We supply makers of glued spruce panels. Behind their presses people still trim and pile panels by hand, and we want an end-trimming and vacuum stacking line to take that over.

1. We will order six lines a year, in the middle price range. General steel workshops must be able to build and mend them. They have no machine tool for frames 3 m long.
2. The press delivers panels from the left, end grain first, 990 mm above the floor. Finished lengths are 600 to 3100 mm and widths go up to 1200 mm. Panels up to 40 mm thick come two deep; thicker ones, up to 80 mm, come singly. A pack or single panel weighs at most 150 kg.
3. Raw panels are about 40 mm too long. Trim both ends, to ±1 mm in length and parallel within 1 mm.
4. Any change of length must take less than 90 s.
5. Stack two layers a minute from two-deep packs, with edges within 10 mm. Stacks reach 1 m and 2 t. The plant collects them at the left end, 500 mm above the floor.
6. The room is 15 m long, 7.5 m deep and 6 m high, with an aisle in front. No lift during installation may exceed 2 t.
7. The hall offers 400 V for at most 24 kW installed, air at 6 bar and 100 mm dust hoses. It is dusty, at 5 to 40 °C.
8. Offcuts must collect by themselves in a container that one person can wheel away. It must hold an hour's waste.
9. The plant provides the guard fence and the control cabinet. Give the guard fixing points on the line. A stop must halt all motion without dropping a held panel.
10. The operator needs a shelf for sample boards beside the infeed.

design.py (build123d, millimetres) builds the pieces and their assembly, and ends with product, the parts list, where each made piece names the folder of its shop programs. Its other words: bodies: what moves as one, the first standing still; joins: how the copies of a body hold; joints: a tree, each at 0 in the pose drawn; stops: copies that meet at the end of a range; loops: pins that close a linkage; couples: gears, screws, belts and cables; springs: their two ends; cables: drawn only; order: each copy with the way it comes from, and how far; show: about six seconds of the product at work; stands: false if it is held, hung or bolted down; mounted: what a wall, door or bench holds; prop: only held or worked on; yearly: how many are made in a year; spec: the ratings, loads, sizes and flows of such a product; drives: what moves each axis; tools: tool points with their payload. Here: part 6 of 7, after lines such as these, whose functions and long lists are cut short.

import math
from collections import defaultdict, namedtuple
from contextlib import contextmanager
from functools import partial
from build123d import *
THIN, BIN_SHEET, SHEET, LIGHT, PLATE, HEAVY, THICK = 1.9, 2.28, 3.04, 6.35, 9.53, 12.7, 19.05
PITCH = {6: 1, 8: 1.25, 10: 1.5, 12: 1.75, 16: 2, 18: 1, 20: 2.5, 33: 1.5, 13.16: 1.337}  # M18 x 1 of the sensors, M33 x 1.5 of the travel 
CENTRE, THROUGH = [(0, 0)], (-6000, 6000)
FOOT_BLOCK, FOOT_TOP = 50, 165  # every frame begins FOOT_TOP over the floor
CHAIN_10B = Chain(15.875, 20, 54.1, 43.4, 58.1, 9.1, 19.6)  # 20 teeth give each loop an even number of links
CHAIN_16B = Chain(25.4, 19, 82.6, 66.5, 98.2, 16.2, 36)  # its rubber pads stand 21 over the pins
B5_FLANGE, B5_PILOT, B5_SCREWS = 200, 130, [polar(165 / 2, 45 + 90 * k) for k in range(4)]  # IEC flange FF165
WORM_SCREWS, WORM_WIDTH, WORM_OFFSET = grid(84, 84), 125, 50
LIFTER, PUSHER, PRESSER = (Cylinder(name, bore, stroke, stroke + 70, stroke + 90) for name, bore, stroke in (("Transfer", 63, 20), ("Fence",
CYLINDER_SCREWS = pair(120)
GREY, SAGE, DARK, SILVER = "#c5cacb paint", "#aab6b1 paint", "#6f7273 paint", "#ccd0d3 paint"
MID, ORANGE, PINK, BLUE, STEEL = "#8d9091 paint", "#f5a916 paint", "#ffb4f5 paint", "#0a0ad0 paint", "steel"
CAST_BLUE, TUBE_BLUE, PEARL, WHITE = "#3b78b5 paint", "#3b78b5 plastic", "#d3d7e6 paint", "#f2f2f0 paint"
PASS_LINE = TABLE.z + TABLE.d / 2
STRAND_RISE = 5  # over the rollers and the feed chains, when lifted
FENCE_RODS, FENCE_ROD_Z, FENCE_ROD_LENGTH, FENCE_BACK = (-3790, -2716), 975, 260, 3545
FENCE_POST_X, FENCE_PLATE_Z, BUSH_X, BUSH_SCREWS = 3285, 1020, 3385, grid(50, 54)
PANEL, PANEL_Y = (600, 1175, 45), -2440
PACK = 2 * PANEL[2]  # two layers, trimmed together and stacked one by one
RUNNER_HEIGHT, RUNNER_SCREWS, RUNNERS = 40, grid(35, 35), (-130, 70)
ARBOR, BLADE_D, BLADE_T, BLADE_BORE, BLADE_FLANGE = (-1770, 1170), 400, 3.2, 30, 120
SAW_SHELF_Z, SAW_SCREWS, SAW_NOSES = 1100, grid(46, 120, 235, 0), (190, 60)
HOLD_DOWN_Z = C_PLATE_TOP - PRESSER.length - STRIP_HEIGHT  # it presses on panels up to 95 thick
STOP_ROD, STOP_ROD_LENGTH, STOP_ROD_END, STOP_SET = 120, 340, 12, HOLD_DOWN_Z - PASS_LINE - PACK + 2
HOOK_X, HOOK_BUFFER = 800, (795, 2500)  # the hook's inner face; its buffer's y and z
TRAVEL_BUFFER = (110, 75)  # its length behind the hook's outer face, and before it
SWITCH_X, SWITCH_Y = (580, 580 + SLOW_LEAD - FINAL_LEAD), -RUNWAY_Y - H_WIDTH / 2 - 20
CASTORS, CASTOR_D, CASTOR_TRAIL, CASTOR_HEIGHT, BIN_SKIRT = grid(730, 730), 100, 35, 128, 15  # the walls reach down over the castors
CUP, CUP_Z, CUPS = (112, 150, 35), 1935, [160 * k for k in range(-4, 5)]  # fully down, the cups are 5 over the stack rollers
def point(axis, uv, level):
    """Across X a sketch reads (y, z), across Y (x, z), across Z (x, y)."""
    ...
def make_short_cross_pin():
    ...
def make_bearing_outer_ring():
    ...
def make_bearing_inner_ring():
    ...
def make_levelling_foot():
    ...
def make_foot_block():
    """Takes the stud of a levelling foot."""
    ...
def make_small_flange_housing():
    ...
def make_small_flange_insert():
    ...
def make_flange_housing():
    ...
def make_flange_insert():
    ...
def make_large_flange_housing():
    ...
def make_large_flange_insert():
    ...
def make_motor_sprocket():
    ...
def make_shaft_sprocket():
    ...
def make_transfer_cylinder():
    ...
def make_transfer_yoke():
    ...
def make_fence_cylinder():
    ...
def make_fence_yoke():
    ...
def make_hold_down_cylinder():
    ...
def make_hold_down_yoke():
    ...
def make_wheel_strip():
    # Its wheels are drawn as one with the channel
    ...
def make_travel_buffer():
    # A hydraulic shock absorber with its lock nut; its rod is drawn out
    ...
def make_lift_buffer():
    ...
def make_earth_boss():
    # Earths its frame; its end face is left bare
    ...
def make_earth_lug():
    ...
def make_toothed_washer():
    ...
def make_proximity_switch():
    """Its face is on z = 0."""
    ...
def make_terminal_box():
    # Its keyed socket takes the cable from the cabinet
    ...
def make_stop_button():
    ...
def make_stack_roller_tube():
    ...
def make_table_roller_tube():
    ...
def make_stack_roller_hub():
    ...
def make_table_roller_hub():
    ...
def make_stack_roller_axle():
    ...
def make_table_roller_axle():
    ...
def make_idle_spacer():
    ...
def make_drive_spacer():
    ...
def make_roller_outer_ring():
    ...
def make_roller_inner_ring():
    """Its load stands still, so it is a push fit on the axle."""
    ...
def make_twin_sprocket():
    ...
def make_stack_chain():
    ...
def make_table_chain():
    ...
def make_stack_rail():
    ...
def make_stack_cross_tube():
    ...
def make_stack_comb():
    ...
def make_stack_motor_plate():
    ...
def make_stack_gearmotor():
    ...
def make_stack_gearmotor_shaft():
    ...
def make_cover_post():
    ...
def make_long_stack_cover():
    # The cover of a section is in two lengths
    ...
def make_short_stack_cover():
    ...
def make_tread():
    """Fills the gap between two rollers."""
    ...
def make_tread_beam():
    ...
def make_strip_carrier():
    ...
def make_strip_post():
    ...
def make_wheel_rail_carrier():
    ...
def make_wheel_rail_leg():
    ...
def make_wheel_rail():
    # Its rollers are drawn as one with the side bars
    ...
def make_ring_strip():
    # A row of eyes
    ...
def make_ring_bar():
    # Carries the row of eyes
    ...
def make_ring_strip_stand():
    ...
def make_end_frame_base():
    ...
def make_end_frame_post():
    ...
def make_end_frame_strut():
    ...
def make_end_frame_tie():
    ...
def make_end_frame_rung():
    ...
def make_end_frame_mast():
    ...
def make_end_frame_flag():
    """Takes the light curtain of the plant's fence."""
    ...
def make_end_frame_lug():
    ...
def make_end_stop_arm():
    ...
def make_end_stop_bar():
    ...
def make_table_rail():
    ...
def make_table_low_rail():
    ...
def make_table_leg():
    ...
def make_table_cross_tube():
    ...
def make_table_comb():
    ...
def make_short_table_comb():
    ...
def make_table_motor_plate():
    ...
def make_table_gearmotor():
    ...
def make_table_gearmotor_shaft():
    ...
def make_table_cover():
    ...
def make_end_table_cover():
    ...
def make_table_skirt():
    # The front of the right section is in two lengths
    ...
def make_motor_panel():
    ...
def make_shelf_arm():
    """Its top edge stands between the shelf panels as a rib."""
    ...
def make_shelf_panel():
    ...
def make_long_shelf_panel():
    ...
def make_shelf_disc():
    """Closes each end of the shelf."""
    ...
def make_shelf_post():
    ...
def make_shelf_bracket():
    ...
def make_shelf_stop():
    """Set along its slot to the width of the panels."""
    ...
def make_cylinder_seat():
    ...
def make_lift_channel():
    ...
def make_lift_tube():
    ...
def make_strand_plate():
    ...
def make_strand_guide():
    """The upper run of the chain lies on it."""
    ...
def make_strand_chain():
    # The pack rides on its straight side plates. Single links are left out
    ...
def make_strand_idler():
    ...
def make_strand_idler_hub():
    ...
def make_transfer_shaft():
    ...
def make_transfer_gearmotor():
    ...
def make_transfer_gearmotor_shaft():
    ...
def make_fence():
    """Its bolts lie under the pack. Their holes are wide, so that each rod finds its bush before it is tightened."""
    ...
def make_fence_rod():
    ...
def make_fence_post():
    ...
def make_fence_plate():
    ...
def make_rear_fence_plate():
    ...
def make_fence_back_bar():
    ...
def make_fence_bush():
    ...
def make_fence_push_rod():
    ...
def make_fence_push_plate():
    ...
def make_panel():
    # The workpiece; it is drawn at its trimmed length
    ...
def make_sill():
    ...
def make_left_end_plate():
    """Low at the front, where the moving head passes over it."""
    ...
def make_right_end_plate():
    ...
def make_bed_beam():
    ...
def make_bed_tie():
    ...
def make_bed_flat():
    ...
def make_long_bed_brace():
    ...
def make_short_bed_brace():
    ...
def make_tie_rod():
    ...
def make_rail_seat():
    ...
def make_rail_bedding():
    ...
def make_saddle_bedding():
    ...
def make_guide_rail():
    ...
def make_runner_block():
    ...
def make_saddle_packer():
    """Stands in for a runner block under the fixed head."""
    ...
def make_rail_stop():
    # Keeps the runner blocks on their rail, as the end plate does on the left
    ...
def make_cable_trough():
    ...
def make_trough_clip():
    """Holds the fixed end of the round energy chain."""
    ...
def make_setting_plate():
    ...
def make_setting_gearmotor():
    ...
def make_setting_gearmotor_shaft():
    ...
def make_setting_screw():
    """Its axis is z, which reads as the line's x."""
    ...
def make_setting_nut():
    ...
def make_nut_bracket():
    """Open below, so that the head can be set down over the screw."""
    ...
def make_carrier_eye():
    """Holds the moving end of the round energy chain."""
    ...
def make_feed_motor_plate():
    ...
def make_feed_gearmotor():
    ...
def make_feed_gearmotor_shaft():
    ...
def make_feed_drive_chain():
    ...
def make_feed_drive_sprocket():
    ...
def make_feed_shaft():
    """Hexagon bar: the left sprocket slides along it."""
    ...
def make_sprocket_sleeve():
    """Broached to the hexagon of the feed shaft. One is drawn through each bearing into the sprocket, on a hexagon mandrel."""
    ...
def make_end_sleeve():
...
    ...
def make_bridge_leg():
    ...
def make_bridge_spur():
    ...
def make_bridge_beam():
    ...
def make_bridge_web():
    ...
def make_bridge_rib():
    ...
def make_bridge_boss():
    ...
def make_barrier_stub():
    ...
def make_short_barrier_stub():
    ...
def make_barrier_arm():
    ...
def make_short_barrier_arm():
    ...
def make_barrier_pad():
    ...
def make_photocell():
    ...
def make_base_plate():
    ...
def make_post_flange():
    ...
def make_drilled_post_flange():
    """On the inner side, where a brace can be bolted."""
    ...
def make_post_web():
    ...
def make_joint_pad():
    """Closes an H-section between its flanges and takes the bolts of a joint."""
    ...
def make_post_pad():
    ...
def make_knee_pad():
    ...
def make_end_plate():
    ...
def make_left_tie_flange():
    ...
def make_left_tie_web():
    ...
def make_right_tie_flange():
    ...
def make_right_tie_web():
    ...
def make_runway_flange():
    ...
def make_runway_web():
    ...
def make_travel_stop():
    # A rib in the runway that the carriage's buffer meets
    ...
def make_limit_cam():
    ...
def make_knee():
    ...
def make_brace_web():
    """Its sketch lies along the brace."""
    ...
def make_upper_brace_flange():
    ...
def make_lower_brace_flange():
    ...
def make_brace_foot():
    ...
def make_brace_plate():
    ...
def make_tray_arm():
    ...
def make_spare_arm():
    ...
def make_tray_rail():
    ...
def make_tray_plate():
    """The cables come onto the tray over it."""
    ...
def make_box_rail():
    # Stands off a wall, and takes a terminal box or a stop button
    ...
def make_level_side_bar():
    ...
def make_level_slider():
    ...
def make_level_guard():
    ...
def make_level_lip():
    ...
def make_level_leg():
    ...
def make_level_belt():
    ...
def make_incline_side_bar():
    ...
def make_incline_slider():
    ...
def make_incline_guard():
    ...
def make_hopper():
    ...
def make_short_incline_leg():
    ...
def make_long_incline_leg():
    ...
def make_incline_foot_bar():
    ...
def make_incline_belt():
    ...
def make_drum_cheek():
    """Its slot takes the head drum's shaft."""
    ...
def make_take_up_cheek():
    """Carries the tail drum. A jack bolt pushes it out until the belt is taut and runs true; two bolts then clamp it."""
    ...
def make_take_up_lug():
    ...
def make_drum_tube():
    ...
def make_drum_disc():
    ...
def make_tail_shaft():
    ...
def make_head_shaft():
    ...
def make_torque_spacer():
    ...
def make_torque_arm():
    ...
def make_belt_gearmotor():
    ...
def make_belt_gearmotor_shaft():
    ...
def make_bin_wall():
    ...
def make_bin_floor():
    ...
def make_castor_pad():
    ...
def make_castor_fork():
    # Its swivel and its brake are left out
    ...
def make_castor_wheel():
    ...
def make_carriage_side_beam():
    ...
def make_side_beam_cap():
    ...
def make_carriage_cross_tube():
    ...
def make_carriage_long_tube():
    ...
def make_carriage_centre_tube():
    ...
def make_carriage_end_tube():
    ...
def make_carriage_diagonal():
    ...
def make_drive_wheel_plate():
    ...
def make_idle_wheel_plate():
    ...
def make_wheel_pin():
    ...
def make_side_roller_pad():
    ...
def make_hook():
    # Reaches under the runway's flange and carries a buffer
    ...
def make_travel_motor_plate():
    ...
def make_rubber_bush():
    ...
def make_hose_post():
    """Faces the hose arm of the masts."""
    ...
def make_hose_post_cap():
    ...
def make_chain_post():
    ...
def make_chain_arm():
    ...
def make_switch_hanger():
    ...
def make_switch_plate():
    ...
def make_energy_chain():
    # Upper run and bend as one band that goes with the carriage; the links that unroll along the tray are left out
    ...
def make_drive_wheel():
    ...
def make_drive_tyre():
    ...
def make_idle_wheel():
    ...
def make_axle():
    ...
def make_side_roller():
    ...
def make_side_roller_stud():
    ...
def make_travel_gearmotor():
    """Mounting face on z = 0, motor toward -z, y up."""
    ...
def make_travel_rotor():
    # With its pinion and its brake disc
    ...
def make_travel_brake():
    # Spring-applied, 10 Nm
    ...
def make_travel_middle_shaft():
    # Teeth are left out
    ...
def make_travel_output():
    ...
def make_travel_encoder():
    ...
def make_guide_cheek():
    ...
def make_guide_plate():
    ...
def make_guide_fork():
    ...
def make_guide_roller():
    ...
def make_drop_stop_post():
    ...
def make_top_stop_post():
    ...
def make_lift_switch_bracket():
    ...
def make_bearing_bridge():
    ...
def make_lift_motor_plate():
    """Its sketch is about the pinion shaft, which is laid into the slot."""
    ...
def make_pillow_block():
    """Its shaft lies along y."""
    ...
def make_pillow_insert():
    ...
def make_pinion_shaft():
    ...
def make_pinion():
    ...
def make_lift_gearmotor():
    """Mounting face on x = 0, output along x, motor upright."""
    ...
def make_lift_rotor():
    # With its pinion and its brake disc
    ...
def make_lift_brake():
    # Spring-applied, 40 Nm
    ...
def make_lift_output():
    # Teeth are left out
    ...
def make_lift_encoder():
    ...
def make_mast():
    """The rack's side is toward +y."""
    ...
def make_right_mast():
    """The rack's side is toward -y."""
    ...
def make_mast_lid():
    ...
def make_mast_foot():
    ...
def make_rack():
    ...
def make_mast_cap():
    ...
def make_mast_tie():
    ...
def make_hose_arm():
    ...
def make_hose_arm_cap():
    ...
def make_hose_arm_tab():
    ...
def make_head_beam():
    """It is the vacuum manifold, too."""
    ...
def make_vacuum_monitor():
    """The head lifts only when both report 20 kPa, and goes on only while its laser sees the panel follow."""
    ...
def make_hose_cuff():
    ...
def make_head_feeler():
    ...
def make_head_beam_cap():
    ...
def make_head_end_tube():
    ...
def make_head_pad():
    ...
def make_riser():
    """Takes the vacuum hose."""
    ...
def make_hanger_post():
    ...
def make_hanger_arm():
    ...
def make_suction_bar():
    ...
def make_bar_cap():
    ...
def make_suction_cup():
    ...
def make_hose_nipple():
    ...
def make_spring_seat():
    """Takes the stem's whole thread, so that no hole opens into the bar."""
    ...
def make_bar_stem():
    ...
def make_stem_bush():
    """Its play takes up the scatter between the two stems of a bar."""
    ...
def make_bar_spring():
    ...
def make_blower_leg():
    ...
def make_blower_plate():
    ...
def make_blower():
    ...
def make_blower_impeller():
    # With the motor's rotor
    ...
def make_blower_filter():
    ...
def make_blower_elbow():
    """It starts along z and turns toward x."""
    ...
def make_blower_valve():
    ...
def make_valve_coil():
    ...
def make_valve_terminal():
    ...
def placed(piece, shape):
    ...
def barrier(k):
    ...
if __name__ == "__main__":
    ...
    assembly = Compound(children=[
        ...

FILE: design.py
        *placed("Short cross pin", make_short_cross_pin()),  # Short cross pin
        *placed("Bearing outer ring", make_bearing_outer_ring()),  # Bearing outer ring
        *placed("Bearing inner ring", make_bearing_inner_ring()),  # Bearing inner ring
        *placed("Levelling foot", make_levelling_foot()),  # Levelling foot
        *placed("Foot block", make_foot_block()),  # Foot block
        *placed("Small flange housing", make_small_flange_housing()),  # Small flange housing
        *placed("Small flange insert", make_small_flange_insert()),  # Small flange insert
        *placed("Flange housing", make_flange_housing()),  # Flange housing
        *placed("Flange insert", make_flange_insert()),  # Flange insert
        *placed("Large flange housing", make_large_flange_housing()),  # Large flange housing
        *placed("Large flange insert", make_large_flange_insert()),  # Large flange insert
        *placed("Motor sprocket", make_motor_sprocket()),  # Motor sprocket
        *placed("Shaft sprocket", make_shaft_sprocket()),  # Shaft sprocket
        *placed("Transfer cylinder", make_transfer_cylinder()),  # Transfer cylinder
        *placed("Transfer yoke", make_transfer_yoke()),  # Transfer yoke
        *placed("Fence cylinder", make_fence_cylinder()),  # Fence cylinder
        *placed("Fence yoke", make_fence_yoke()),  # Fence yoke
        *placed("Hold-down cylinder", make_hold_down_cylinder()),  # Hold-down cylinder
        *placed("Hold-down yoke", make_hold_down_yoke()),  # Hold-down yoke
        *placed("Wheel strip", make_wheel_strip()),  # Wheel strip
        *placed("Travel buffer", make_travel_buffer()),  # Travel buffer
        *placed("Lift buffer", make_lift_buffer()),  # Lift buffer
        *placed("Earth boss", make_earth_boss()),  # Earth boss

        *placed("Earth lug", make_earth_lug()),  # Earth lug
        *placed("Toothed washer", make_toothed_washer()),  # Toothed washer
        *placed("Proximity switch", make_proximity_switch()),  # Proximity switch
        *placed("Terminal box", make_terminal_box()),  # Terminal box
        *placed("Stop button", make_stop_button()),  # Stop button
        *placed("Stack roller tube", make_stack_roller_tube()),  # Stack roller tube
        *placed("Table roller tube", make_table_roller_tube()),  # Table roller tube
        *placed("Stack roller hub", make_stack_roller_hub()),  # Stack roller hub
        *placed("Table roller hub", make_table_roller_hub()),  # Table roller hub
        *placed("Stack roller axle", make_stack_roller_axle()),  # Stack roller axle
        *placed("Table roller axle", make_table_roller_axle()),  # Table roller axle
        *placed("Idle spacer", make_idle_spacer()),  # Idle spacer
        *placed("Drive spacer", make_drive_spacer()),  # Drive spacer
        *placed("Roller outer ring", make_roller_outer_ring()),  # Roller outer ring
        *placed("Roller inner ring", make_roller_inner_ring()),  # Roller inner ring
        *placed("Twin sprocket", make_twin_sprocket()),  # Twin sprocket
        *placed("Stack chain", make_stack_chain()),  # Stack chain
        *placed("Table chain", make_table_chain()),  # Table chain
        *placed("Stack rail", make_stack_rail()),  # Stack rail
        *placed("Stack cross tube", make_stack_cross_tube()),  # Stack cross tube
        *placed("Stack comb", make_stack_comb()),  # Stack comb
        *placed("Stack motor plate", make_stack_motor_plate()),  # Stack motor plate
        *placed("Stack gearmotor", make_stack_gearmotor()),  # Stack gearmotor
        *placed("Stack gearmotor shaft", make_stack_gearmotor_shaft()),  # Stack gearmotor shaft
        *placed("Cover post", make_cover_post()),  # Cover post
        *placed("Long stack cover", make_long_stack_cover()),  # Long stack cover
        *placed("Short stack cover", make_short_stack_cover()),  # Short stack cover
        *placed("Tread", make_tread()),  # Tread
        *placed("Tread beam", make_tread_beam()),  # Tread beam
        *placed("Strip carrier", make_strip_carrier()),  # Strip carrier
        *placed("Strip post", make_strip_post()),  # Strip post
        *placed("Wheel rail carrier", make_wheel_rail_carrier()),  # Wheel rail carrier
        *placed("Wheel rail leg", make_wheel_rail_leg()),  # Wheel rail leg
        *placed("Wheel rail", make_wheel_rail()),  # Wheel rail
        *placed("Ring strip", make_ring_strip()),  # Ring strip
        *placed("Ring bar", make_ring_bar()),  # Ring bar
        *placed("Ring strip stand", make_ring_strip_stand()),  # Ring strip stand
        *placed("End frame base", make_end_frame_base()),  # End frame base
        *placed("End frame post", make_end_frame_post()),  # End frame post
        *placed("End frame strut", make_end_frame_strut()),  # End frame strut
        *placed("End frame tie", make_end_frame_tie()),  # End frame tie
        *placed("End frame rung", make_end_frame_rung()),  # End frame rung
        *placed("End frame mast", make_end_frame_mast()),  # End frame mast
        *placed("End frame flag", make_end_frame_flag()),  # End frame flag
        *placed("End frame lug", make_end_frame_lug()),  # End frame lug
        *placed("End stop arm", make_end_stop_arm()),  # End stop arm
        *placed("End stop bar", make_end_stop_bar()),  # End stop bar
        *placed("Table rail", make_table_rail()),  # Table rail
        *placed("Table low rail", make_table_low_rail()),  # Table low rail
        *placed("Table leg", make_table_leg()),  # Table leg
        *placed("Table cross tube", make_table_cross_tube()),  # Table cross tube
        *placed("Table comb", make_table_comb()),  # Table comb
        *placed("Short table comb", make_short_table_comb()),  # Short table comb
        *placed("Table motor plate", make_table_motor_plate()),  # Table motor plate
        *placed("Table gearmotor", make_table_gearmotor()),  # Table gearmotor
        *placed("Table gearmotor shaft", make_table_gearmotor_shaft()),  # Table gearmotor shaft
        *placed("Table cover", make_table_cover()),  # Table cover
        *placed("End table cover", make_end_table_cover()),  # End table cover
        *placed("Table skirt", make_table_skirt()),  # Table skirt
        *placed("Motor panel", make_motor_panel()),  # Motor panel
        *placed("Shelf arm", make_shelf_arm()),  # Shelf arm
        *placed("Shelf panel", make_shelf_panel()),  # Shelf panel
        *placed("Long shelf panel", make_long_shelf_panel()),  # Long shelf panel
        *placed("Shelf disc", make_shelf_disc()),  # Shelf disc
        *placed("Shelf post", make_shelf_post()),  # Shelf post
        *placed("Shelf bracket", make_shelf_bracket()),  # Shelf bracket
        *placed("Shelf stop", make_shelf_stop()),  # Shelf stop
        *placed("Cylinder seat", make_cylinder_seat()),  # Cylinder seat
        *placed("Lift channel", make_lift_channel()),  # Lift channel
        *placed("Lift tube", make_lift_tube()),  # Lift tube
        *placed("Strand plate", make_strand_plate()),  # Strand plate
        *placed("Strand guide", make_strand_guide()),  # Strand guide
        *placed("Strand chain", make_strand_chain()),  # Strand chain
        *placed("Strand idler", make_strand_idler()),  # Strand idler
        *placed("Strand idler hub", make_strand_idler_hub()),  # Strand idler hub
        *placed("Transfer shaft", make_transfer_shaft()),  # Transfer shaft
        *placed("Transfer gearmotor", make_transfer_gearmotor()),  # Transfer gearmotor
        *placed("Transfer gearmotor shaft", make_transfer_gearmotor_shaft()),  # Transfer gearmotor shaft
        *placed("Fence", make_fence()),  # Fence
        *placed("Fence rod", make_fence_rod()),  # Fence rod
        *placed("Fence post", make_fence_post()),  # Fence post
        *placed("Fence plate", make_fence_plate()),  # Fence plate
        *placed("Rear fence plate", make_rear_fence_plate()),  # Rear fence plate
        *placed("Fence back bar", make_fence_back_bar()),  # Fence back bar
        *placed("Fence bush", make_fence_bush()),  # Fence bush
        *placed("Fence push rod", make_fence_push_rod()),  # Fence push rod
        *placed("Fence push plate", make_fence_push_plate()),  # Fence push plate
        *placed("Panel", make_panel()),  # Panel
        *placed("Sill", make_sill()),  # Sill
        *placed("Left end plate", make_left_end_plate()),  # Left end plate
        *placed("Right end plate", make_right_end_plate()),  # Right end plate
        *placed("Bed beam", make_bed_beam()),  # Bed beam
        *placed("Bed tie", make_bed_tie()),  # Bed tie
        *placed("Bed flat", make_bed_flat()),  # Bed flat
        *placed("Long bed brace", make_long_bed_brace()),  # Long bed brace
        *placed("Short bed brace", make_short_bed_brace()),  # Short bed brace
        *placed("Tie rod", make_tie_rod()),  # Tie rod
        *placed("Rail seat", make_rail_seat()),  # Rail seat
        *placed("Rail bedding", make_rail_bedding()),  # Rail bedding
        *placed("Saddle bedding", make_saddle_bedding()),  # Saddle bedding
        *placed("Guide rail", make_guide_rail()),  # Guide rail
        *placed("Runner block", make_runner_block()),  # Runner block
        *placed("Saddle packer", make_saddle_packer()),  # Saddle packer
        *placed("Rail stop", make_rail_stop()),  # Rail stop
        *placed("Cable trough", make_cable_trough()),  # Cable trough
        *placed("Trough clip", make_trough_clip()),  # Trough clip
        *placed("Setting plate", make_setting_plate()),  # Setting plate
        *placed("Setting gearmotor", make_setting_gearmotor()),  # Setting gearmotor
        *placed("Setting gearmotor shaft", make_setting_gearmotor_shaft()),  # Setting gearmotor shaft
        *placed("Setting screw", make_setting_screw()),  # Setting screw
        *placed("Setting nut", make_setting_nut()),  # Setting nut
        *placed("Nut bracket", make_nut_bracket()),  # Nut bracket
        *placed("Carrier eye", make_carrier_eye()),  # Carrier eye
        *placed("Feed motor plate", make_feed_motor_plate()),  # Feed motor plate
        *placed("Feed gearmotor", make_feed_gearmotor()),  # Feed gearmotor
        *placed("Feed gearmotor shaft", make_feed_gearmotor_shaft()),  # Feed gearmotor shaft
        *placed("Feed drive chain", make_feed_drive_chain()),  # Feed drive chain
        *placed("Feed drive sprocket", make_feed_drive_sprocket()),  # Feed drive sprocket
        *placed("Feed shaft", make_feed_shaft()),  # Feed shaft
        *placed("Sprocket sleeve", make_sprocket_sleeve()),  # Sprocket sleeve
        *placed("End sleeve", make_end_sleeve()),  # End sleeve
        *placed("Saddle", make_saddle()),  # Saddle
        *placed("Beam stand", make_beam_stand()),  # Beam stand
        *placed("Chain beam", make_chain_beam()),  # Chain beam
        *placed("Chain guide", make_chain_guide()),  # Chain guide
        *placed("Sprocket cheek", make_sprocket_cheek()),  # Sprocket cheek
        *placed("Idler cheek", make_idler_cheek()),  # Idler cheek
        *placed("Idler block", make_idler_block()),  # Idler block
        *placed("Deck", make_deck()),  # Deck
        *placed("Feed chain", make_feed_chain()),  # Feed chain
        *placed("Feed sprocket", make_feed_sprocket()),  # Feed sprocket
        *placed("Feed idler", make_feed_idler()),  # Feed idler
        *placed("Feed idler hub", make_feed_idler_hub()),  # Feed idler hub
        *placed("Left C plate", make_left_c_plate()),  # Left C plate
        *placed("Right C plate", make_right_c_plate()),  # Right C plate
        *placed("Head side plate", make_head_side_plate()),  # Head side plate
        *placed("Saw arm", make_saw_arm()),  # Saw arm
        *placed("Saw rib", make_saw_rib()),  # Saw rib
        *placed("Head web", make_head_web()),  # Head web
        *placed("Long top rail", make_long_top_rail()),  # Long top rail
        *placed("Short top rail", make_short_top_rail()),  # Short top rail
        *placed("Head yoke", make_head_yoke()),  # Head yoke
        *placed("Saw shelf", make_saw_shelf()),  # Saw shelf
        *placed("Shelf gusset", make_shelf_gusset()),  # Shelf gusset
        *placed("Chute", make_chute()),  # Chute
        *placed("Breaker", make_breaker()),  # Breaker
        *placed("Lead-in shelf", make_lead_in_shelf()),  # Lead-in shelf
        *placed("Deflector", make_deflector()),  # Deflector
        *placed("Deflector rib", make_deflector_rib()),  # Deflector rib
        *placed("Lead-in strip", make_lead_in_strip()),  # Lead-in strip
        *placed("Hold down plate", make_hold_down_plate()),  # Hold down plate
        *placed("Stop rod", make_stop_rod()),  # Stop rod
        *placed("Stop nut", make_stop_nut()),  # Stop nut
        *placed("Left saw motor", make_left_saw_motor()),  # Left saw motor
        *placed("Left saw arbor", make_left_saw_arbor()),  # Left saw arbor
        *placed("Left saw cowl", make_left_saw_cowl()),  # Left saw cowl
        *placed("Right saw motor", make_right_saw_motor()),  # Right saw motor
        *placed("Right saw arbor", make_right_saw_arbor()),  # Right saw arbor
        *placed("Right saw cowl", make_right_saw_cowl()),  # Right saw cowl
        *placed("Saw blade", make_saw_blade()),  # Saw blade
        *placed("Blade flange", make_blade_flange()),  # Blade flange
        *placed("Hood inner side", make_hood_inner_side()),  # Hood inner side
        *placed("Hood outer side", make_hood_outer_side()),  # Hood outer side
        *placed("Hood band", make_hood_band()),  # Hood band
        *placed("Hood tab", make_hood_tab()),  # Hood tab
        *placed("Dust spigot", make_dust_spigot()),  # Dust spigot
        *placed("Bridge leg", make_bridge_leg()),  # Bridge leg
        *placed("Bridge spur", make_bridge_spur()),  # Bridge spur
        *placed("Bridge beam", make_bridge_beam()),  # Bridge beam
        *placed("Bridge web", make_bridge_web()),  # Bridge web
        *placed("Bridge rib", make_bridge_rib()),  # Bridge rib
        *placed("Bridge boss", make_bridge_boss()),  # Bridge boss
        *placed("Barrier stub", make_barrier_stub()),  # Barrier stub
        *placed("Short barrier stub", make_short_barrier_stub()),  # Short barrier stub
        *placed("Barrier arm", make_barrier_arm()),  # Barrier arm
        *placed("Short barrier arm", make_short_barrier_arm()),  # Short barrier arm
        *placed("Barrier pad", make_barrier_pad()),  # Barrier pad
        *placed("Photocell", make_photocell()),  # Photocell
        *placed("Base plate", make_base_plate()),  # Base plate
        *placed("Post flange", make_post_flange()),  # Post flange
        *placed("Drilled post flange", make_drilled_post_flange()),  # Drilled post flange
        *placed("Post web", make_post_web()),  # Post web
        *placed("Joint pad", make_joint_pad()),  # Joint pad
        *placed("Post pad", make_post_pad()),  # Post pad
        *placed("Knee pad", make_knee_pad()),  # Knee pad
        *placed("End plate", make_end_plate()),  # End plate
        *placed("Left tie flange", make_left_tie_flange()),  # Left tie flange
        *placed("Left tie web", make_left_tie_web()),  # Left tie web
        *placed("Right tie flange", make_right_tie_flange()),  # Right tie flange
        *placed("Right tie web", make_right_tie_web()),  # Right tie web
        *placed("Runway flange", make_runway_flange()),  # Runway flange
        *placed("Runway web", make_runway_web()),  # Runway web
        *placed("Travel stop", make_travel_stop()),  # Travel stop
        *placed("Limit cam", make_limit_cam()),  # Limit cam
        *placed("Knee", make_knee()),  # Knee
        *placed("Brace web", make_brace_web()),  # Brace web
        *placed("Upper brace flange", make_upper_brace_flange()),  # Upper brace flange
        *placed("Lower brace flange", make_lower_brace_flange()),  # Lower brace flange
        *placed("Brace foot", make_brace_foot()),  # Brace foot
        *placed("Brace plate", make_brace_plate()),  # Brace plate
        *placed("Tray arm", make_tray_arm()),  # Tray arm
        *placed("Spare arm", make_spare_arm()),  # Spare arm
        *placed("Tray rail", make_tray_rail()),  # Tray rail
        *placed("Tray plate", make_tray_plate()),  # Tray plate
        *placed("Box rail", make_box_rail()),  # Box rail
        *placed("Level side bar", make_level_side_bar()),  # Level side bar
        *placed("Level slider", make_level_slider()),  # Level slider
        *placed("Level guard", make_level_guard()),  # Level guard
        *placed("Level lip", make_level_lip()),  # Level lip
        *placed("Level leg", make_level_leg()),  # Level leg
        *placed("Level belt", make_level_belt()),  # Level belt
        *placed("Incline side bar", make_incline_side_bar()),  # Incline side bar
        *placed("Incline slider", make_incline_slider()),  # Incline slider
        *placed("Incline guard", make_incline_guard()),  # Incline guard
        *placed("Hopper", make_hopper()),  # Hopper
        *placed("Short incline leg", make_short_incline_leg()),  # Short incline leg
        *placed("Long incline leg", make_long_incline_leg()),  # Long incline leg
        *placed("Incline foot bar", make_incline_foot_bar()),  # Incline foot bar
        *placed("Incline belt", make_incline_belt()),  # Incline belt
        *placed("Drum cheek", make_drum_cheek()),  # Drum cheek
        *placed("Take-up cheek", make_take_up_cheek()),  # Take-up cheek
        *placed("Take-up lug", make_take_up_lug()),  # Take-up lug
        *placed("Drum tube", make_drum_tube()),  # Drum tube
        *placed("Drum disc", make_drum_disc()),  # Drum disc
        *placed("Tail shaft", make_tail_shaft()),  # Tail shaft
        *placed("Head shaft", make_head_shaft()),  # Head shaft
        *placed("Torque spacer", make_torque_spacer()),  # Torque spacer
        *placed("Torque arm", make_torque_arm()),  # Torque arm
        *placed("Belt gearmotor", make_belt_gearmotor()),  # Belt gearmotor
        *placed("Belt gearmotor shaft", make_belt_gearmotor_shaft()),  # Belt gearmotor shaft
        *placed("Bin wall", make_bin_wall()),  # Bin wall
        *placed("Bin floor", make_bin_floor()),  # Bin floor
        *placed("Castor pad", make_castor_pad()),  # Castor pad
        *placed("Castor fork", make_castor_fork()),  # Castor fork
        *placed("Castor wheel", make_castor_wheel()),  # Castor wheel
        *placed("Carriage side beam", make_carriage_side_beam()),  # Carriage side beam
        *placed("Side beam cap", make_side_beam_cap()),  # Side beam cap
        *placed("Carriage cross tube", make_carriage_cross_tube()),  # Carriage cross tube
        *placed("Carriage long tube", make_carriage_long_tube()),  # Carriage long tube
        *placed("Carriage centre tube", make_carriage_centre_tube()),  # Carriage centre tube
        *placed("Carriage end tube", make_carriage_end_tube()),  # Carriage end tube
        *placed("Carriage diagonal", make_carriage_diagonal()),  # Carriage diagonal
        *placed("Drive wheel plate", make_drive_wheel_plate()),  # Drive wheel plate
        *placed("Idle wheel plate", make_idle_wheel_plate()),  # Idle wheel plate
        *placed("Wheel pin", make_wheel_pin()),  # Wheel pin
        *placed("Side roller pad", make_side_roller_pad()),  # Side roller pad
        *placed("Hook", make_hook()),  # Hook
        *placed("Travel motor plate", make_travel_motor_plate()),  # Travel motor plate
        *placed("Rubber bush", make_rubber_bush()),  # Rubber bush
        *placed("Hose post", make_hose_post()),  # Hose post
        *placed("Hose post cap", make_hose_post_cap()),  # Hose post cap
        *placed("Chain post", make_chain_post()),  # Chain post
        *placed("Chain arm", make_chain_arm()),  # Chain arm
        *placed("Switch hanger", make_switch_hanger()),  # Switch hanger
        *placed("Switch plate", make_switch_plate()),  # Switch plate
        *placed("Energy chain", make_energy_chain()),  # Energy chain
        *placed("Drive wheel", make_drive_wheel()),  # Drive wheel
        *placed("Drive tyre", make_drive_tyre()),  # Drive tyre
        *placed("Idle wheel", make_idle_wheel()),  # Idle wheel
        *placed("Axle", make_axle()),  # Axle
        *placed("Side roller", make_side_roller()),  # Side roller
        *placed("Side roller stud", make_side_roller_stud()),  # Side roller stud
        *placed("Travel gearmotor", make_travel_gearmotor()),  # Travel gearmotor
        *placed("Travel rotor", make_travel_rotor()),  # Travel rotor
        *placed("Travel brake", make_travel_brake()),  # Travel brake
        *placed("Travel middle shaft", make_travel_middle_shaft()),  # Travel middle shaft
        *placed("Travel output", make_travel_output()),  # Travel output
        *placed("Travel encoder", make_travel_encoder()),  # Travel encoder
        *placed("Guide cheek", make_guide_cheek()),  # Guide cheek
        *placed("Guide plate", make_guide_plate()),  # Guide plate
        *placed("Guide fork", make_guide_fork()),  # Guide fork
        *placed("Guide roller", make_guide_roller()),  # Guide roller
        *placed("Drop stop post", make_drop_stop_post()),  # Drop stop post
        *placed("Top stop post", make_top_stop_post()),  # Top stop post
        *placed("Lift switch bracket", make_lift_switch_bracket()),  # Lift switch bracket
        *placed("Bearing bridge", make_bearing_bridge()),  # Bearing bridge
        *placed("Lift motor plate", make_lift_motor_plate()),  # Lift motor plate
        *placed("Pillow block", make_pillow_block()),  # Pillow block
        *placed("Pillow insert", make_pillow_insert()),  # Pillow insert
        *placed("Pinion shaft", make_pinion_shaft()),  # Pinion shaft
        *placed("Pinion", make_pinion()),  # Pinion
        *placed("Lift gearmotor", make_lift_gearmotor()),  # Lift gearmotor
        *placed("Lift rotor", make_lift_rotor()),  # Lift rotor
        *placed("Lift brake", make_lift_brake()),  # Lift brake
        *placed("Lift output", make_lift_output()),  # Lift output
        *placed("Lift encoder", make_lift_encoder()),  # Lift encoder
        *placed("Mast", make_mast()),  # Mast
        *placed("Right mast", make_right_mast()),  # Right mast
        *placed("Mast lid", make_mast_lid()),  # Mast lid
        *placed("Mast foot", make_mast_foot()),  # Mast foot
        *placed("Rack", make_rack()),  # Rack
        *placed("Mast cap", make_mast_cap()),  # Mast cap
        *placed("Mast tie", make_mast_tie()),  # Mast tie
        *placed("Hose arm", make_hose_arm()),  # Hose arm
        *placed("Hose arm cap", make_hose_arm_cap()),  # Hose arm cap
        *placed("Hose arm tab", make_hose_arm_tab()),  # Hose arm tab
        *placed("Head beam", make_head_beam()),  # Head beam
        *placed("Vacuum monitor", make_vacuum_monitor()),  # Vacuum monitor
        *placed("Hose cuff", make_hose_cuff()),  # Hose cuff
        *placed("Head feeler", make_head_feeler()),  # Head feeler
        *placed("Head beam cap", make_head_beam_cap()),  # Head beam cap
        *placed("Head end tube", make_head_end_tube()),  # Head end tube
        *placed("Head pad", make_head_pad()),  # Head pad
        *placed("Riser", make_riser()),  # Riser
        *placed("Hanger post", make_hanger_post()),  # Hanger post
        *placed("Hanger arm", make_hanger_arm()),  # Hanger arm
        *placed("Suction bar", make_suction_bar()),  # Suction bar
        *placed("Bar cap", make_bar_cap()),  # Bar cap
        *placed("Suction cup", make_suction_cup()),  # Suction cup
        *placed("Hose nipple", make_hose_nipple()),  # Hose nipple
        *placed("Spring seat", make_spring_seat()),  # Spring seat
        *placed("Bar stem", make_bar_stem()),  # Bar stem
        *placed("Stem bush", make_stem_bush()),  # Stem bush
        *placed("Bar spring", make_bar_spring()),  # Bar spring
        *placed("Blower leg", make_blower_leg()),  # Blower leg
        *placed("Blower plate", make_blower_plate()),  # Blower plate
        *placed("Blower", make_blower()),  # Blower
        *placed("Blower impeller", make_blower_impeller()),  # Blower impeller
        *placed("Blower filter", make_blower_filter()),  # Blower filter
        *placed("Blower elbow", make_blower_elbow()),  # Blower elbow
        *placed("Blower valve", make_blower_valve()),  # Blower valve
        *placed("Valve coil", make_valve_coil()),  # Valve coil
        *placed("Valve terminal", make_valve_terminal()),  # Valve terminal
    ])


def made(folder, material, finish, tapped=()):
    return {"folder": folder, "material": material, "finish": finish, **({"threads": tapped} if tapped else {})}


def bought(name, grams, material, finish, tapped=()):
    return {"bought": name, "grams": grams, "material": material, "finish": finish, **({"threads": tapped} if tapped else {})}


def threads(axis, d, centres, span, male=False):
    return [{"male": male, "d": d, "pitch": PITCH[d], "from": point(axis, c, span[0]), "to": point(axis, c, span[1])} for c in centres]


def running(share):
    turns = {"stack 1": 1, "stack 2": 1, "infeed 1": 3, "infeed 2": -3, "level belt": 4, "inclined belt": -4, "left saw": 12, "right saw": -12, "blower": 12}
    return {name: 360 * count * share for name, count in turns.items()}


def feeding(way):
    """The pack and both kinds of chain, after so many mm."""
    return {"feed": way, **{name: -360 * way / (chain.link * chain.teeth) for name, chain in (("transfer chains", CHAIN_10B), ("cross feed", CHAIN_16B))}}


def hold_downs(level):
    return {"left hold-down": level, "right hold-down": level}


PICK = CUP_Z - PASS_LINE - PACK - 0.5  # down to the trimmed panel
TOUCH = LIFTER.stroke - STRAND_RISE - 0.2
ENTERED = barrier(1).position.Y - PANEL_Y  # the pack's nose is at the laser before the saws
PRESS = HOLD_DOWN_Z - PASS_LINE - PACK - 0.2  # down to the panel between the saws

product = {
    "name": "End-trimming and vacuum stacking line",
    "yearly": 6,
    "pieces": {
        "Bolt M8x16": {"bought": "ISO4017 M8x16"},
        "Bolt M8x25": {"bought": "ISO4017 M8x25"},
        "Bolt M10x20": {"bought": "ISO4017 M10x20"},
        "Bolt M10x25": {"bought": "ISO4017 M10x25"},
        "Bolt M10x30": {"bought": "ISO4017 M10x30"},
        "Bolt M10x40": {"bought": "ISO4017 M10x40"},
        "Bolt M10x60": {"bought": "ISO4017 M10x60"},
        "Bolt M12x25": {"bought": "ISO4017 M12x25"},
        "Bolt M12x30": {"bought": "ISO4017 M12x30"},
        "Bolt M12x40": {"bought": "ISO4017 M12x40"},
        "Bolt M12x50": {"bought": "ISO4017 M12x50"},
        "Bolt M12x65": {"bought": "ISO4017 M12x65"},
        "Bolt M12x80": {"bought": "ISO4017 M12x80"},
        "Bolt M16x25": {"bought": "ISO4017 M16x25"},
        "Bolt M16x35": {"bought": "ISO4017 M16x35"},
        "Left-hand bolt": bought("hexagon bolt M16 x 35 with left-hand thread", 85, "steel", "zinc steel", threads("Z", 16, CENTRE, (0, -35), male=True)),
        "Bolt M20x40": {"bought": "ISO4017 M20x40"},
        "Screw M6x10": {"bought": "ISO4762 M6x10"},
        "Screw M6x16": {"bought": "ISO4762 M6x16"},
        "Screw M6x20": {"bought": "ISO4762 M6x20"},
        "Screw M6x25": {"bought": "ISO4762 M6x25"},
        "Screw M8x12": {"bought": "ISO4762 M8x12"},
        "Screw M8x16": {"bought": "ISO4762 M8x16"},
        "Screw M8x20": {"bought": "ISO4762 M8x20"},
        "Screw M8x50": {"bought": "ISO4762 M8x50"},
        "Cover screw": {"bought": "ISO7380 M8x12"},
        "Nut M8": {"bought": "ISO4032 M8"},
        "Nut M10": {"bought": "ISO4032 M10"},
        "Nut M12": {"bought": "ISO4032 M12"},
        "Nut M20": {"bought": "ISO4032 M20"},
        "Washer M16": {"bought": "ISO7089 M16"},
        "Cross pin": bought("heavy coiled spring pin ISO 8748 10 x 60", 28, "spring steel", "blackened steel"),
        "Short cross pin": bought("heavy coiled spring pin ISO 8748 10 x 40", 19, "spring steel", "blackened steel"),
        "Bearing outer ring": {"bought": "BEARING 6205"},
        "Bearing inner ring": {"bought": "BEARING 6205"},
        "Levelling foot": bought("levelling foot M20 x 155 with two anchor lugs", 1100, "steel", "#5c5f60 paint", threads("Z", 20, CENTRE, (26, FOOT_TOP - 10), male=True)),
        "Foot block": made("foot_block", "mild steel S235", DARK, threads("X", 20, CENTRE, (0, FOOT_BLOCK))),
        "Small flange housing": bought("two-bolt flange bearing ISO 3228, size 205, bore 25.4, with clamp collar", 450, "cast iron", CAST_BLUE),
        "Small flange insert": bought("two-bolt flange bearing ISO 3228, size 205, bore 25.4, with clamp collar", 180, "steel", STEEL),
        "Flange housing": bought("two-bolt flange bearing ISO 3228, size 207, bore 31.75, with clamp collar", 800, "cast iron", CAST_BLUE),
        "Flange insert": bought("two-bolt flange bearing ISO 3228, size 207, bore 31.75, with clamp collar", 420, "steel", STEEL),
        "Large flange housing": bought("two-bolt flange bearing ISO 3228, size 208, bore 38.1, with clamp collar", 1100, "cast iron", CAST_BLUE),
        "Large flange insert": bought("two-bolt flange bearing ISO 3228, size 208, bore 38.1, with clamp collar", 600, "steel", STEEL),
        "Motor sprocket": bought("sprocket 10B-1, 20 teeth, with taper clamp bush 30 and keyway", 800, "steel", STEEL),
        "Shaft sprocket": bought("sprocket 10B-1, 20 teeth, bore 31.75 with pin hole", 780, "steel", STEEL),
        "Transfer cylinder": bought("guided air cylinder, bore 63, stroke 20, 6 bar, with flow controls", 2450, "aluminium", WHITE, threads("Z", 8, CYLINDER_SCREWS, (0, 18))),
        "Transfer yoke": bought("guided air cylinder, bore 63, stroke 20, 6 bar, with flow controls", 1550, "steel", STEEL, threads("Z", 8, CYLINDER_SCREWS, (LIFTER.length, LIFTER.body + 2))),
        "Fence cylinder": bought("guided air cylinder, bore 50, stroke 25, 6 bar, with flow controls", 1900, "aluminium", WHITE, threads("Z", 8, CYLINDER_SCREWS, (0, 18))),
        "Fence yoke": bought("guided air cylinder, bore 50, stroke 25, 6 bar, with flow controls", 1350, "steel", STEEL, threads("Z", 8, CYLINDER_SCREWS, (PUSHER.length, PUSHER.body + 2))),
        "Hold-down cylinder": bought("guided air cylinder, bore 50, stroke 100, 6 bar, with flow controls", 2900, "aluminium", WHITE, threads("Z", 8, CYLINDER_SCREWS, (0, 18))),
        "Hold-down yoke": bought("guided air cylinder, bore 50, stroke 100, 6 bar, with flow controls", 1900, "steel", STEEL, threads("Z", 8, CYLINDER_SCREWS, (PRESSER.length, PRESSER.body + 2))),
        "Wheel strip": bought("wheel strip 1270, 20 polyamide wheels 40 x 36", 2900, "steel", "#f0953a plastic"),
        "Travel buffer": bought("hydraulic shock absorber M33 x 1.5, stroke 50, 310 J, with integral stop and lock nut", 700, "steel", "blackened steel", threads("Z", 33, CENTRE, (-TRAVEL_BUFFER[0], 0), male=True)),
        "Lift buffer": bought("cellular polyurethane buffer 50 x 50 with stud M10 x 15, 100 J", 110, "rubber", "black rubber", threads("Z", 10, CENTRE, (0, -15), male=True)),
        "Earth boss": made("earth_boss", "mild steel S235", GREY),
        "Earth lug": bought("ring terminal M8 for 10 mm2", 5, "copper", "tin"),
        "Toothed washer": bought("toothed lock washer DIN 6797 A 8.4", 0.6, "spring steel", STEEL),
        "Proximity switch": bought("inductive proximity switch M18 x 1, 24 V, range 8, with plug", 70, "brass", "nickel", threads("Z", 18, CENTRE, (0, 65), male=True)),
        "Terminal box": bought("terminal box 150 x 150 x 80, IP65, with power inlet connector for the 400 V and 24 V supply, terminals and glands", 1100, "PC", "#c9d0cf plastic"),
        "Stop button": bought("emergency stop button, two channels, 24 V, in its box", 250, "PC", "#d02018 plastic"),
        "Stack roller tube": made("stack_roller_tube", "mild steel S235", SILVER),
        "Table roller tube": made("table_roller_tube", "mild steel S235", SILVER),
        "Stack roller hub": made("stack_roller_hub", "mild steel S235", SILVER),
        "Table roller hub": made("table_roller_hub", "mild steel S235", SILVER),
        "Stack roller axle": made("stack_roller_axle", "steel C45", STEEL),
        "Table roller axle": made("table_roller_axle", "steel C45", STEEL),
        "Idle spacer": made("idle_spacer", "mild steel S235", "zinc steel"),
        "Drive spacer": made("drive_spacer", "mild steel S235", "zinc steel"),
        "Roller outer ring": bought("sealed ball bearing 25.4 x 52 x 15", 90, "steel", STEEL),
        "Roller inner ring": bought("sealed ball bearing 25.4 x 52 x 15", 38, "steel", STEEL),
        "Twin sprocket": bought("weld-on twin sprocket head 10B-1, 20 teeth, bore 62, with bearing seat 52 N7", 1750, "mild steel S235", STEEL),
        "Stack chain": bought("roller chain 10B-1, 64 links", 950, "steel", "blackened steel"),
        "Table chain": bought("roller chain 10B-1, 50 links", 740, "steel", "blackened steel"),
        "Stack rail": made("stack_rail", "mild steel S235", DARK),
        "Stack cross tube": made("stack_cross_tube", "mild steel S235", DARK),
        "Stack comb": made("stack_comb", "mild steel S235", MID),
        "Stack motor plate": made("stack_motor_plate", "mild steel S235", DARK),
        "Stack gearmotor": bought("helical gear motor 400 V 0.37 kW, 60:1", 21000, "cast iron", "#4a5250 paint", threads("Z", 10, B5_SCREWS, (0, -22))),
        "Stack gearmotor shaft": bought("helical gear motor 400 V 0.37 kW, 60:1", 900, "steel", STEEL),
        "Cover post": made("cover_post", "mild steel S235", DARK),
        "Long stack cover": made("long_stack_cover", "mild steel S235", ORANGE),
        "Short stack cover": made("short_stack_cover", "mild steel S235", ORANGE),
        "Tread": made("tread", "mild steel S235", MID),
        "Tread beam": made("tread_beam", "mild steel S235", DARK),
        "Strip carrier": made("strip_carrier", "mild steel S235", MID),
        "Strip post": made("strip_post", "mild steel S235", MID),
        "Wheel rail carrier": made("wheel_rail_carrier", "mild steel S235", "#3c4448 paint"),
        "Wheel rail leg": made("wheel_rail_leg", "mild steel S235", DARK),
        "Wheel rail": bought("wheel rail 1960, 13 rollers 76 x 62", 9500, "steel", "#dfe5ec plastic"),
        "Ring strip": made("ring_strip", "mild steel S235", SILVER),
        "Ring bar": made("ring_bar", "structural steel S355", SILVER),
        "Ring strip stand": made("ring_strip_stand", "mild steel S235", SILVER),
        "End frame base": made("end_frame_base", "mild steel S235", DARK),
        "End frame post": made("end_frame_post", "mild steel S235", MID),
        "End frame strut": made("end_frame_strut", "mild steel S235", MID),
        "End frame tie": made("end_frame_tie", "mild steel S235", MID),
        "End frame rung": made("end_frame_rung", "mild steel S235", DARK),

        "End frame mast": made("end_frame_mast", "mild steel S235", DARK),
        "End frame flag": made("end_frame_flag", "mild steel S235", "black paint"),
        "End frame lug": made("end_frame_lug", "mild steel S235", "#3a3c3d paint"),
        "End stop arm": made("end_stop_arm", "mild steel S235", DARK),
        "End stop bar": made("end_stop_bar", "mild steel S235", DARK),
        "Table rail": made("table_rail", "mild steel S235", MID),
        "Table low rail": made("table_low_rail", "mild steel S235", DARK),
        "Table leg": made("table_leg", "mild steel S235", MID),
        "Table cross tube": made("table_cross_tube", "mild steel S235", MID),
        "Table comb": made("table_comb", "mild steel S235", MID),
        "Short table comb": made("short_table_comb", "mild steel S235", MID),
        "Table motor plate": made("table_motor_plate", "mild steel S235", MID),
        "Table gearmotor": bought("helical gear motor 400 V 0.75 kW, 25:1", 24000, "cast iron", "#4a5250 paint", threads("Z", 10, B5_SCREWS, (0, -22))),
        "Table gearmotor shaft": bought("helical gear motor 400 V 0.75 kW, 25:1", 900, "steel", STEEL),
        "Table cover": made("table_cover", "mild steel S235", SILVER),
        "End table cover": made("end_table_cover", "mild steel S235", SILVER),
        "Table skirt": made("table_skirt", "mild steel S235", MID),
        "Motor panel": made("motor_panel", "mild steel S235", MID),
        "Shelf arm": made("shelf_arm", "mild steel S235", GREY),
        "Shelf panel": made("shelf_panel", "mild steel S235", "#d3d8db paint"),
        "Long shelf panel": made("long_shelf_panel", "mild steel S235", "#d3d8db paint"),
        "Shelf disc": made("shelf_disc", "mild steel S235", SILVER),
        "Shelf post": made("shelf_post", "mild steel S235", MID),
        "Shelf bracket": made("shelf_bracket", "mild steel S235", GREY),
        "Shelf stop": bought("clamping lever with stud M10 x 20", 160, "zinc", "#f2b91e paint", threads("Z", 10, CENTRE, (0, -20), male=True)),
        "Cylinder seat": made("cylinder_seat", "mild steel S235", DARK),
        "Lift channel": made("lift_channel", "mild steel S235", MID),
        "Lift tube": made("lift_tube", "mild steel S235", GREY),
        "Strand plate": made("strand_plate", "mild steel S235", DARK),
        "Strand guide": made("strand_guide", "mild steel S235", DARK),
        "Strand chain": bought("roller chain 10B-1 with straight side plates, 206 links", 3300, "steel", "#5e6162 plastic"),
        "Strand idler": bought("idler sprocket 10B-1, 20 teeth, with ball bearing", 420, "steel", STEEL),
        "Strand idler hub": bought("idler sprocket 10B-1, 20 teeth, with ball bearing", 135, "steel", STEEL),
        "Transfer shaft": made("transfer_shaft", "steel C45", STEEL),
        "Transfer gearmotor": bought("worm gear motor 400 V 0.75 kW, 30:1, hollow shaft", 15000, "aluminium", "#4a5250 paint", threads("Z", 8, WORM_SCREWS, (0, 20))),
        "Transfer gearmotor shaft": bought("worm gear motor 400 V 0.75 kW, 30:1, hollow shaft", 1200, "steel", STEEL),
        "Fence": made("fence", "mild steel S235", SILVER),
        "Fence rod": made("fence_rod", "structural steel S355", STEEL),
        "Fence post": made("fence_post", "mild steel S235", MID),
        "Fence plate": made("fence_plate", "mild steel S235", GREY),
        "Rear fence plate": made("rear_fence_plate", "mild steel S235", GREY),
        "Fence back bar": made("fence_back_bar", "mild steel S235", MID),
        "Fence bush": bought("self-aligning linear plain bearing unit with self-lubricating bush, bore 25.4", 600, "aluminium", SILVER, threads("Z", 8, BUSH_SCREWS, (FENCE_PLATE_Z - FENCE_ROD_Z, 17))),
        "Fence push rod": made("fence_push_rod", "mild steel S235", SILVER),
        "Fence push plate": made("fence_push_plate", "mild steel S235", SILVER),
        "Panel": {**bought("glued spruce panel 600 x 1175 x 45", 14500, "spruce", "#ebdfcb paint"), "prop": True},
        "Sill": made("sill", "mild steel S235", DARK),
        "Left end plate": made("left_end_plate", "mild steel S235", MID),
        "Right end plate": made("right_end_plate", "mild steel S235", MID),
        "Bed beam": made("bed_beam", "mild steel S235", DARK),
        "Bed tie": made("bed_tie", "mild steel S235", DARK),
        "Bed flat": made("bed_flat", "mild steel S235", DARK),
        "Long bed brace": made("long_bed_brace", "mild steel S235", DARK),
        "Short bed brace": made("short_bed_brace", "mild steel S235", DARK),
        "Tie rod": made("tie_rod", "mild steel S235", GREY),
        "Rail seat": made("rail_seat", "mild steel S235", MID),
        "Rail bedding": bought("steel-filled epoxy levelling resin, poured under a rail", 760, "epoxy resin", "dark grey plastic"),
        "Saddle bedding": bought("steel-filled epoxy levelling resin, poured under a saddle", 22, "epoxy resin", "dark grey plastic"),
        "Guide rail": bought("profile rail guide size 25, 2920 long, with two runner blocks and their wipers", 9400, "steel", STEEL),
        "Runner block": bought("profile rail guide size 25, 2920 long, with two runner blocks and their wipers", 560, "steel", STEEL, threads("Z", 6, RUNNER_SCREWS, (RUNNER_HEIGHT, RUNNER_HEIGHT - 9))),
        "Saddle packer": made("saddle_packer", "mild steel S235", MID),
        "Rail stop": made("rail_stop", "mild steel S235", MID),
        "Cable trough": made("cable_trough", "mild steel S235", DARK),
        "Trough clip": made("trough_clip", "mild steel S235", DARK),
        "Setting plate": made("setting_plate", "mild steel S235", DARK),
        "Setting gearmotor": bought("worm gear motor 400 V 0.37 kW, 5:1, hollow shaft, with brake and encoder", 11000, "aluminium", "#2f5fa8 paint", threads("Z", 8, WORM_SCREWS, (0, 20))),
        "Setting gearmotor shaft": bought("worm gear motor 400 V 0.37 kW, 5:1, hollow shaft, with brake and encoder", 1150, "steel", STEEL),
        "Setting screw": bought("ball screw 32 x 10 with flange nut and wipers, ends machined", 19000, "steel", STEEL),
        "Setting nut": bought("ball screw 32 x 10 with flange nut and wipers, ends machined", 1050, "steel", STEEL),
        "Nut bracket": made("nut_bracket", "mild steel S235", MID),
        "Carrier eye": made("carrier_eye", "mild steel S235", MID),
        "Feed motor plate": made("feed_motor_plate", "mild steel S235", DARK),
        "Feed gearmotor": bought("helical gear motor 400 V 0.75 kW, 50:1, with brake and encoder", 27000, "cast iron", "#2f6aa8 paint", threads("Z", 10, B5_SCREWS, (0, -22))),
        "Feed gearmotor shaft": bought("helical gear motor 400 V 0.75 kW, 50:1, with brake and encoder", 900, "steel", STEEL),
        "Feed drive chain": bought("roller chain 10B-1, 114 links", 1700, "steel", "blackened steel"),
        "Feed drive sprocket": bought("sprocket 10B-1, 20 teeth, hexagon bore 28.7 with pin hole", 850, "steel", STEEL),
        "Feed shaft": made("feed_shaft", "steel C45", STEEL),
        "Sprocket sleeve": made("sprocket_sleeve", "structural steel S355", STEEL),
        "End sleeve": made("end_sleeve", "structural steel S355", STEEL),
        "Saddle": made("saddle", "mild steel S235", MID),
        "Beam stand": made("beam_stand", "mild steel S235", MID),
        "Chain beam": made("chain_beam", "mild steel S235", MID),
        "Chain guide": bought("polyethylene chain guide, T profile for 16B-1, 2350 long", 1350, "HDPE", "dark grey plastic"),
        "Sprocket cheek": made("sprocket_cheek", "mild steel S235", MID),
        "Idler cheek": made("idler_cheek", "mild steel S235", MID),
        "Idler block": made("idler_block", "mild steel S235", "zinc steel"),
        "Deck": made("deck", "mild steel S235", GREY),
        "Feed chain": bought("roller chain 16B-1 with rubber top pads 21 over the pins, 220 links", 19000, "steel", "#77797a plastic"),
        "Feed sprocket": bought("sprocket 16B-1, 19 teeth, hexagon bore 28.7, both ends recessed 38 P7", 2700, "steel", STEEL),
        "Feed idler": bought("idler sprocket 16B-1, 19 teeth, with ball bearing", 2100, "steel", STEEL),
        "Feed idler hub": bought("idler sprocket 16B-1, 19 teeth, with ball bearing", 450, "steel", STEEL),
        "Left C plate": made("left_c_plate", "mild steel S235", DARK),
        "Right C plate": made("right_c_plate", "mild steel S235", DARK),
        "Head side plate": made("head_side_plate", "mild steel S235", GREY),
        "Saw arm": made("saw_arm", "mild steel S235", MID),
        "Saw rib": made("saw_rib", "mild steel S235", MID),
        "Head web": made("head_web", "mild steel S235", MID),
        "Long top rail": made("long_top_rail", "mild steel S235", GREY),
        "Short top rail": made("short_top_rail", "mild steel S235", GREY),
        "Head yoke": made("head_yoke", "mild steel S235", SILVER),
        "Saw shelf": made("saw_shelf", "mild steel S235", SILVER),
        "Shelf gusset": made("shelf_gusset", "mild steel S235", SILVER),
        "Chute": made("chute", "mild steel S235", DARK),
        "Breaker": made("breaker", "structural steel S355", MID),
        "Lead-in shelf": made("lead_in_shelf", "mild steel S235", DARK),
        "Deflector": made("deflector", "mild steel S235", DARK),
        "Deflector rib": made("deflector_rib", "mild steel S235", GREY),
        "Lead-in strip": bought("wheel strip 560, 9 polyamide wheels 40 x 36", 1300, "steel", "#f0953a plastic"),
        "Hold down plate": made("hold_down_plate", "mild steel S235", GREY),
        "Stop rod": bought("threaded rod DIN 976 M8 x 340", 108, "steel", "zinc steel", threads("Z", 8, CENTRE, (0, STOP_ROD_LENGTH), male=True)),
        "Stop nut": bought("prevailing torque nut ISO 7040 M8", 6, "steel", "zinc steel", threads("Z", 8, CENTRE, (0, 9.5))),
        "Left saw motor": bought("saw motor 400 V 5.5 kW 2900 rpm with brake and thermistors, long nose, left hand", 36000, "aluminium", WHITE, threads("Y", 10, [(v, s) for s, v in SAW_SCREWS], (SAW_SHELF_Z - ARBOR[1], -48))),
        "Left saw arbor": bought("saw motor 400 V 5.5 kW 2900 rpm with brake and thermistors, long nose, left hand", 4600, "steel", STEEL, threads("Z", 16, CENTRE, (-10, 30))),
        "Left saw cowl": bought("saw motor 400 V 5.5 kW 2900 rpm with brake and thermistors, long nose, left hand", 3000, "steel", "#55585a paint"),
        "Right saw motor": bought("saw motor 400 V 5.5 kW 2900 rpm with brake and thermistors, short nose, right hand", 31000, "aluminium", SILVER, threads("Y", 10, [(v, s) for s, v in SAW_SCREWS], (SAW_SHELF_Z - ARBOR[1], -48))),
        "Right saw arbor": bought("saw motor 400 V 5.5 kW 2900 rpm with brake and thermistors, short nose, right hand", 3700, "steel", STEEL, threads("Z", 16, CENTRE, (-10, 30))),
        "Right saw cowl": bought("saw motor 400 V 5.5 kW 2900 rpm with brake and thermistors, short nose, right hand", 2500, "steel", "#55585a paint"),
        "Saw blade": bought("carbide-tipped circular saw blade 400 x 3.2 x 30, 36 teeth, pin holes 2/10/60", 2900, "steel", STEEL),
        "Blade flange": made("blade_flange", "steel C45", "blackened steel"),
        "Hood inner side": made("hood_inner_side", "mild steel S235", SILVER),
        "Hood outer side": made("hood_outer_side", "mild steel S235", SILVER),
        "Hood band": made("hood_band", "mild steel S235", SILVER),
        "Hood tab": made("hood_tab", "mild steel S235", SILVER),
        "Dust spigot": made("dust_spigot", "mild steel S235", SILVER),
        "Bridge leg": made("bridge_leg", "mild steel S235", MID),
        "Bridge spur": made("bridge_spur", "mild steel S235", DARK),
        "Bridge beam": made("bridge_beam", "mild steel S235", MID),
        "Bridge web": made("bridge_web", "mild steel S235", DARK),
        "Bridge rib": made("bridge_rib", "mild steel S235", MID),
        "Bridge boss": made("bridge_boss", "mild steel S235", GREY),
        "Barrier stub": made("barrier_stub", "mild steel S235", MID),
        "Short barrier stub": made("short_barrier_stub", "mild steel S235", MID),
        "Barrier arm": made("barrier_arm", "mild steel S235", WHITE),
        "Short barrier arm": made("short_barrier_arm", "mild steel S235", WHITE),
        "Barrier pad": made("barrier_pad", "mild steel S235", WHITE),
        "Photocell": bought("laser distance sensor 24 V, 0.05 to 4 m, class 1, with plug", 180, "PC", "#2a64b4 plastic"),
        "Base plate": made("base_plate", "structural steel S355", GREY),
        "Post flange": made("post_flange", "structural steel S355", GREY),
        "Drilled post flange": made("drilled_post_flange", "structural steel S355", GREY),
        "Post web": made("post_web", "structural steel S355", GREY),
        "Joint pad": made("joint_pad", "structural steel S355", GREY),
        "Post pad": made("post_pad", "structural steel S355", GREY),
        "Knee pad": made("knee_pad", "structural steel S355", GREY),
        "End plate": made("end_plate", "structural steel S355", GREY),
        "Left tie flange": made("left_tie_flange", "structural steel S355", GREY),
        "Left tie web": made("left_tie_web", "structural steel S355", GREY),
        "Right tie flange": made("right_tie_flange", "structural steel S355", GREY),
        "Right tie web": made("right_tie_web", "structural steel S355", GREY),
        "Runway flange": made("runway_flange", "structural steel S355", GREY),
        "Runway web": made("runway_web", "structural steel S355", GREY),
        "Travel stop": made("travel_stop", "structural steel S355", GREY),
        "Limit cam": made("limit_cam", "mild steel S235", SILVER),
        "Knee": made("knee", "mild steel S235", GREY),
        "Brace web": made("brace_web", "mild steel S235", MID),
        "Upper brace flange": made("upper_brace_flange", "mild steel S235", MID),
        "Lower brace flange": made("lower_brace_flange", "mild steel S235", MID),
        "Brace foot": made("brace_foot", "mild steel S235", GREY),
        "Brace plate": made("brace_plate", "mild steel S235", GREY),
        "Tray arm": made("tray_arm", "mild steel S235", MID),
        "Spare arm": made("spare_arm", "mild steel S235", MID),
        "Tray rail": made("tray_rail", "mild steel S235", MID),
        "Tray plate": made("tray_plate", "mild steel S235", SILVER),
        "Box rail": made("box_rail", "mild steel S235", GREY),
        "Level side bar": made("level_side_bar", "mild steel S235", MID),
        "Level slider": made("level_slider", "mild steel S235", MID),
        "Level guard": made("level_guard", "mild steel S235", SILVER),
        "Level lip": made("level_lip", "mild steel S235", SILVER),
        "Level leg": made("level_leg", "mild steel S235", DARK),
        "Level belt": bought("rubber conveyor belt 196 x 8950, spliced in place", 6300, "rubber", "#1db414 plastic"),
        "Incline side bar": made("incline_side_bar", "mild steel S235", MID),
        "Incline slider": made("incline_slider", "mild steel S235", MID),
        "Incline guard": made("incline_guard", "mild steel S235", GREY),
        "Hopper": made("hopper", "mild steel S235", MID),
        "Short incline leg": made("short_incline_leg", "mild steel S235", DARK),
        "Long incline leg": made("long_incline_leg", "mild steel S235", DARK),
        "Incline foot bar": made("incline_foot_bar", "mild steel S235", DARK),
        "Incline belt": bought("rubber conveyor belt 196 x 5930 with cleats, spliced in place", 5200, "rubber", "#3aa828 plastic"),
        "Drum cheek": made("drum_cheek", "mild steel S235", MID),
        "Take-up cheek": made("take_up_cheek", "mild steel S235", MID),
        "Take-up lug": made("take_up_lug", "mild steel S235", MID),
        "Drum tube": made("drum_tube", "mild steel S235", "zinc steel"),
        "Drum disc": made("drum_disc", "mild steel S235", "zinc steel"),
        "Tail shaft": made("tail_shaft", "structural steel S355", "zinc steel"),
        "Head shaft": made("head_shaft", "structural steel S355", "zinc steel"),
        "Torque spacer": made("torque_spacer", "mild steel S235", MID),
        "Torque arm": made("torque_arm", "mild steel S235", MID),
        "Belt gearmotor": bought("worm gear motor 400 V 0.37 kW, 25:1, hollow shaft", 9000, "aluminium", WHITE, threads("Z", 8, WORM_SCREWS, (0, 20))),
        "Belt gearmotor shaft": bought("worm gear motor 400 V 0.37 kW, 25:1, hollow shaft", 1150, "steel", STEEL),
        "Bin wall": made("bin_wall", "mild steel S235", "#b7c0c2 paint"),
        "Bin floor": made("bin_floor", "mild steel S235", "#b7c0c2 paint"),
        "Castor pad": made("castor_pad", "mild steel S235", "#b7c0c2 paint"),
        "Castor fork": bought("swivel castor 100 with brake and stem M12 x 18, 150 kg", 520, "steel", "zinc steel", threads("Z", 12, CENTRE, (CASTOR_HEIGHT, CASTOR_HEIGHT + 18), male=True)),
        "Castor wheel": bought("swivel castor 100 with brake and stem M12 x 18, 150 kg", 230, "PA6", "white plastic"),
        "Carriage side beam": made("carriage_side_beam", "mild steel S235", SAGE),
        "Side beam cap": made("side_beam_cap", "mild steel S235", SAGE),
        "Carriage cross tube": made("carriage_cross_tube", "mild steel S235", SAGE),
        "Carriage long tube": made("carriage_long_tube", "mild steel S235", SAGE),
        "Carriage centre tube": made("carriage_centre_tube", "mild steel S235", SAGE),
        "Carriage end tube": made("carriage_end_tube", "mild steel S235", SAGE),
        "Carriage diagonal": made("carriage_diagonal", "mild steel S235", SAGE),
        "Drive wheel plate": made("drive_wheel_plate", "mild steel S235", SAGE),
        "Idle wheel plate": made("idle_wheel_plate", "mild steel S235", SAGE),
        "Wheel pin": made("wheel_pin", "steel C45", "blackened steel"),
        "Side roller pad": made("side_roller_pad", "mild steel S235", SAGE),
        "Hook": made("hook", "structural steel S355", SAGE, threads("Z", 33, [HOOK_BUFFER], (0, THICK))),
        "Travel motor plate": made("travel_motor_plate", "mild steel S235", SAGE),
        "Rubber bush": bought("rubber torque-arm bush 32 x 19.5 for M10, with bonded steel sleeve and washer", 22, "steel", "black rubber"),
        "Hose post": made("hose_post", "mild steel S235", SAGE),
        "Hose post cap": made("hose_post_cap", "mild steel S235", SAGE),
        "Chain post": made("chain_post", "mild steel S235", SAGE),
        "Chain arm": made("chain_arm", "mild steel S235", WHITE),
        "Switch hanger": made("switch_hanger", "mild steel S235", WHITE),
        "Switch plate": made("switch_plate", "mild steel S235", WHITE, threads("Z", 18, [(x - SWITCH_X[0] + 20, 0) for x in SWITCH_X], (9.525 / 2, -9.525 / 2))),
        "Energy chain": bought("energy chain 235 x 50, R 190", 9000, "PA6-GF30", "#cfcfcf plastic"),
        "Drive wheel": made("drive_wheel", "steel C45", "#9aa5a1 paint"),
        "Drive tyre": bought("press-on tyre 160 x 50, polyurethane 92 Shore A on a steel band, bore 130 H7, 700 kg", 1050, "steel", "#7f8c86 plastic"),
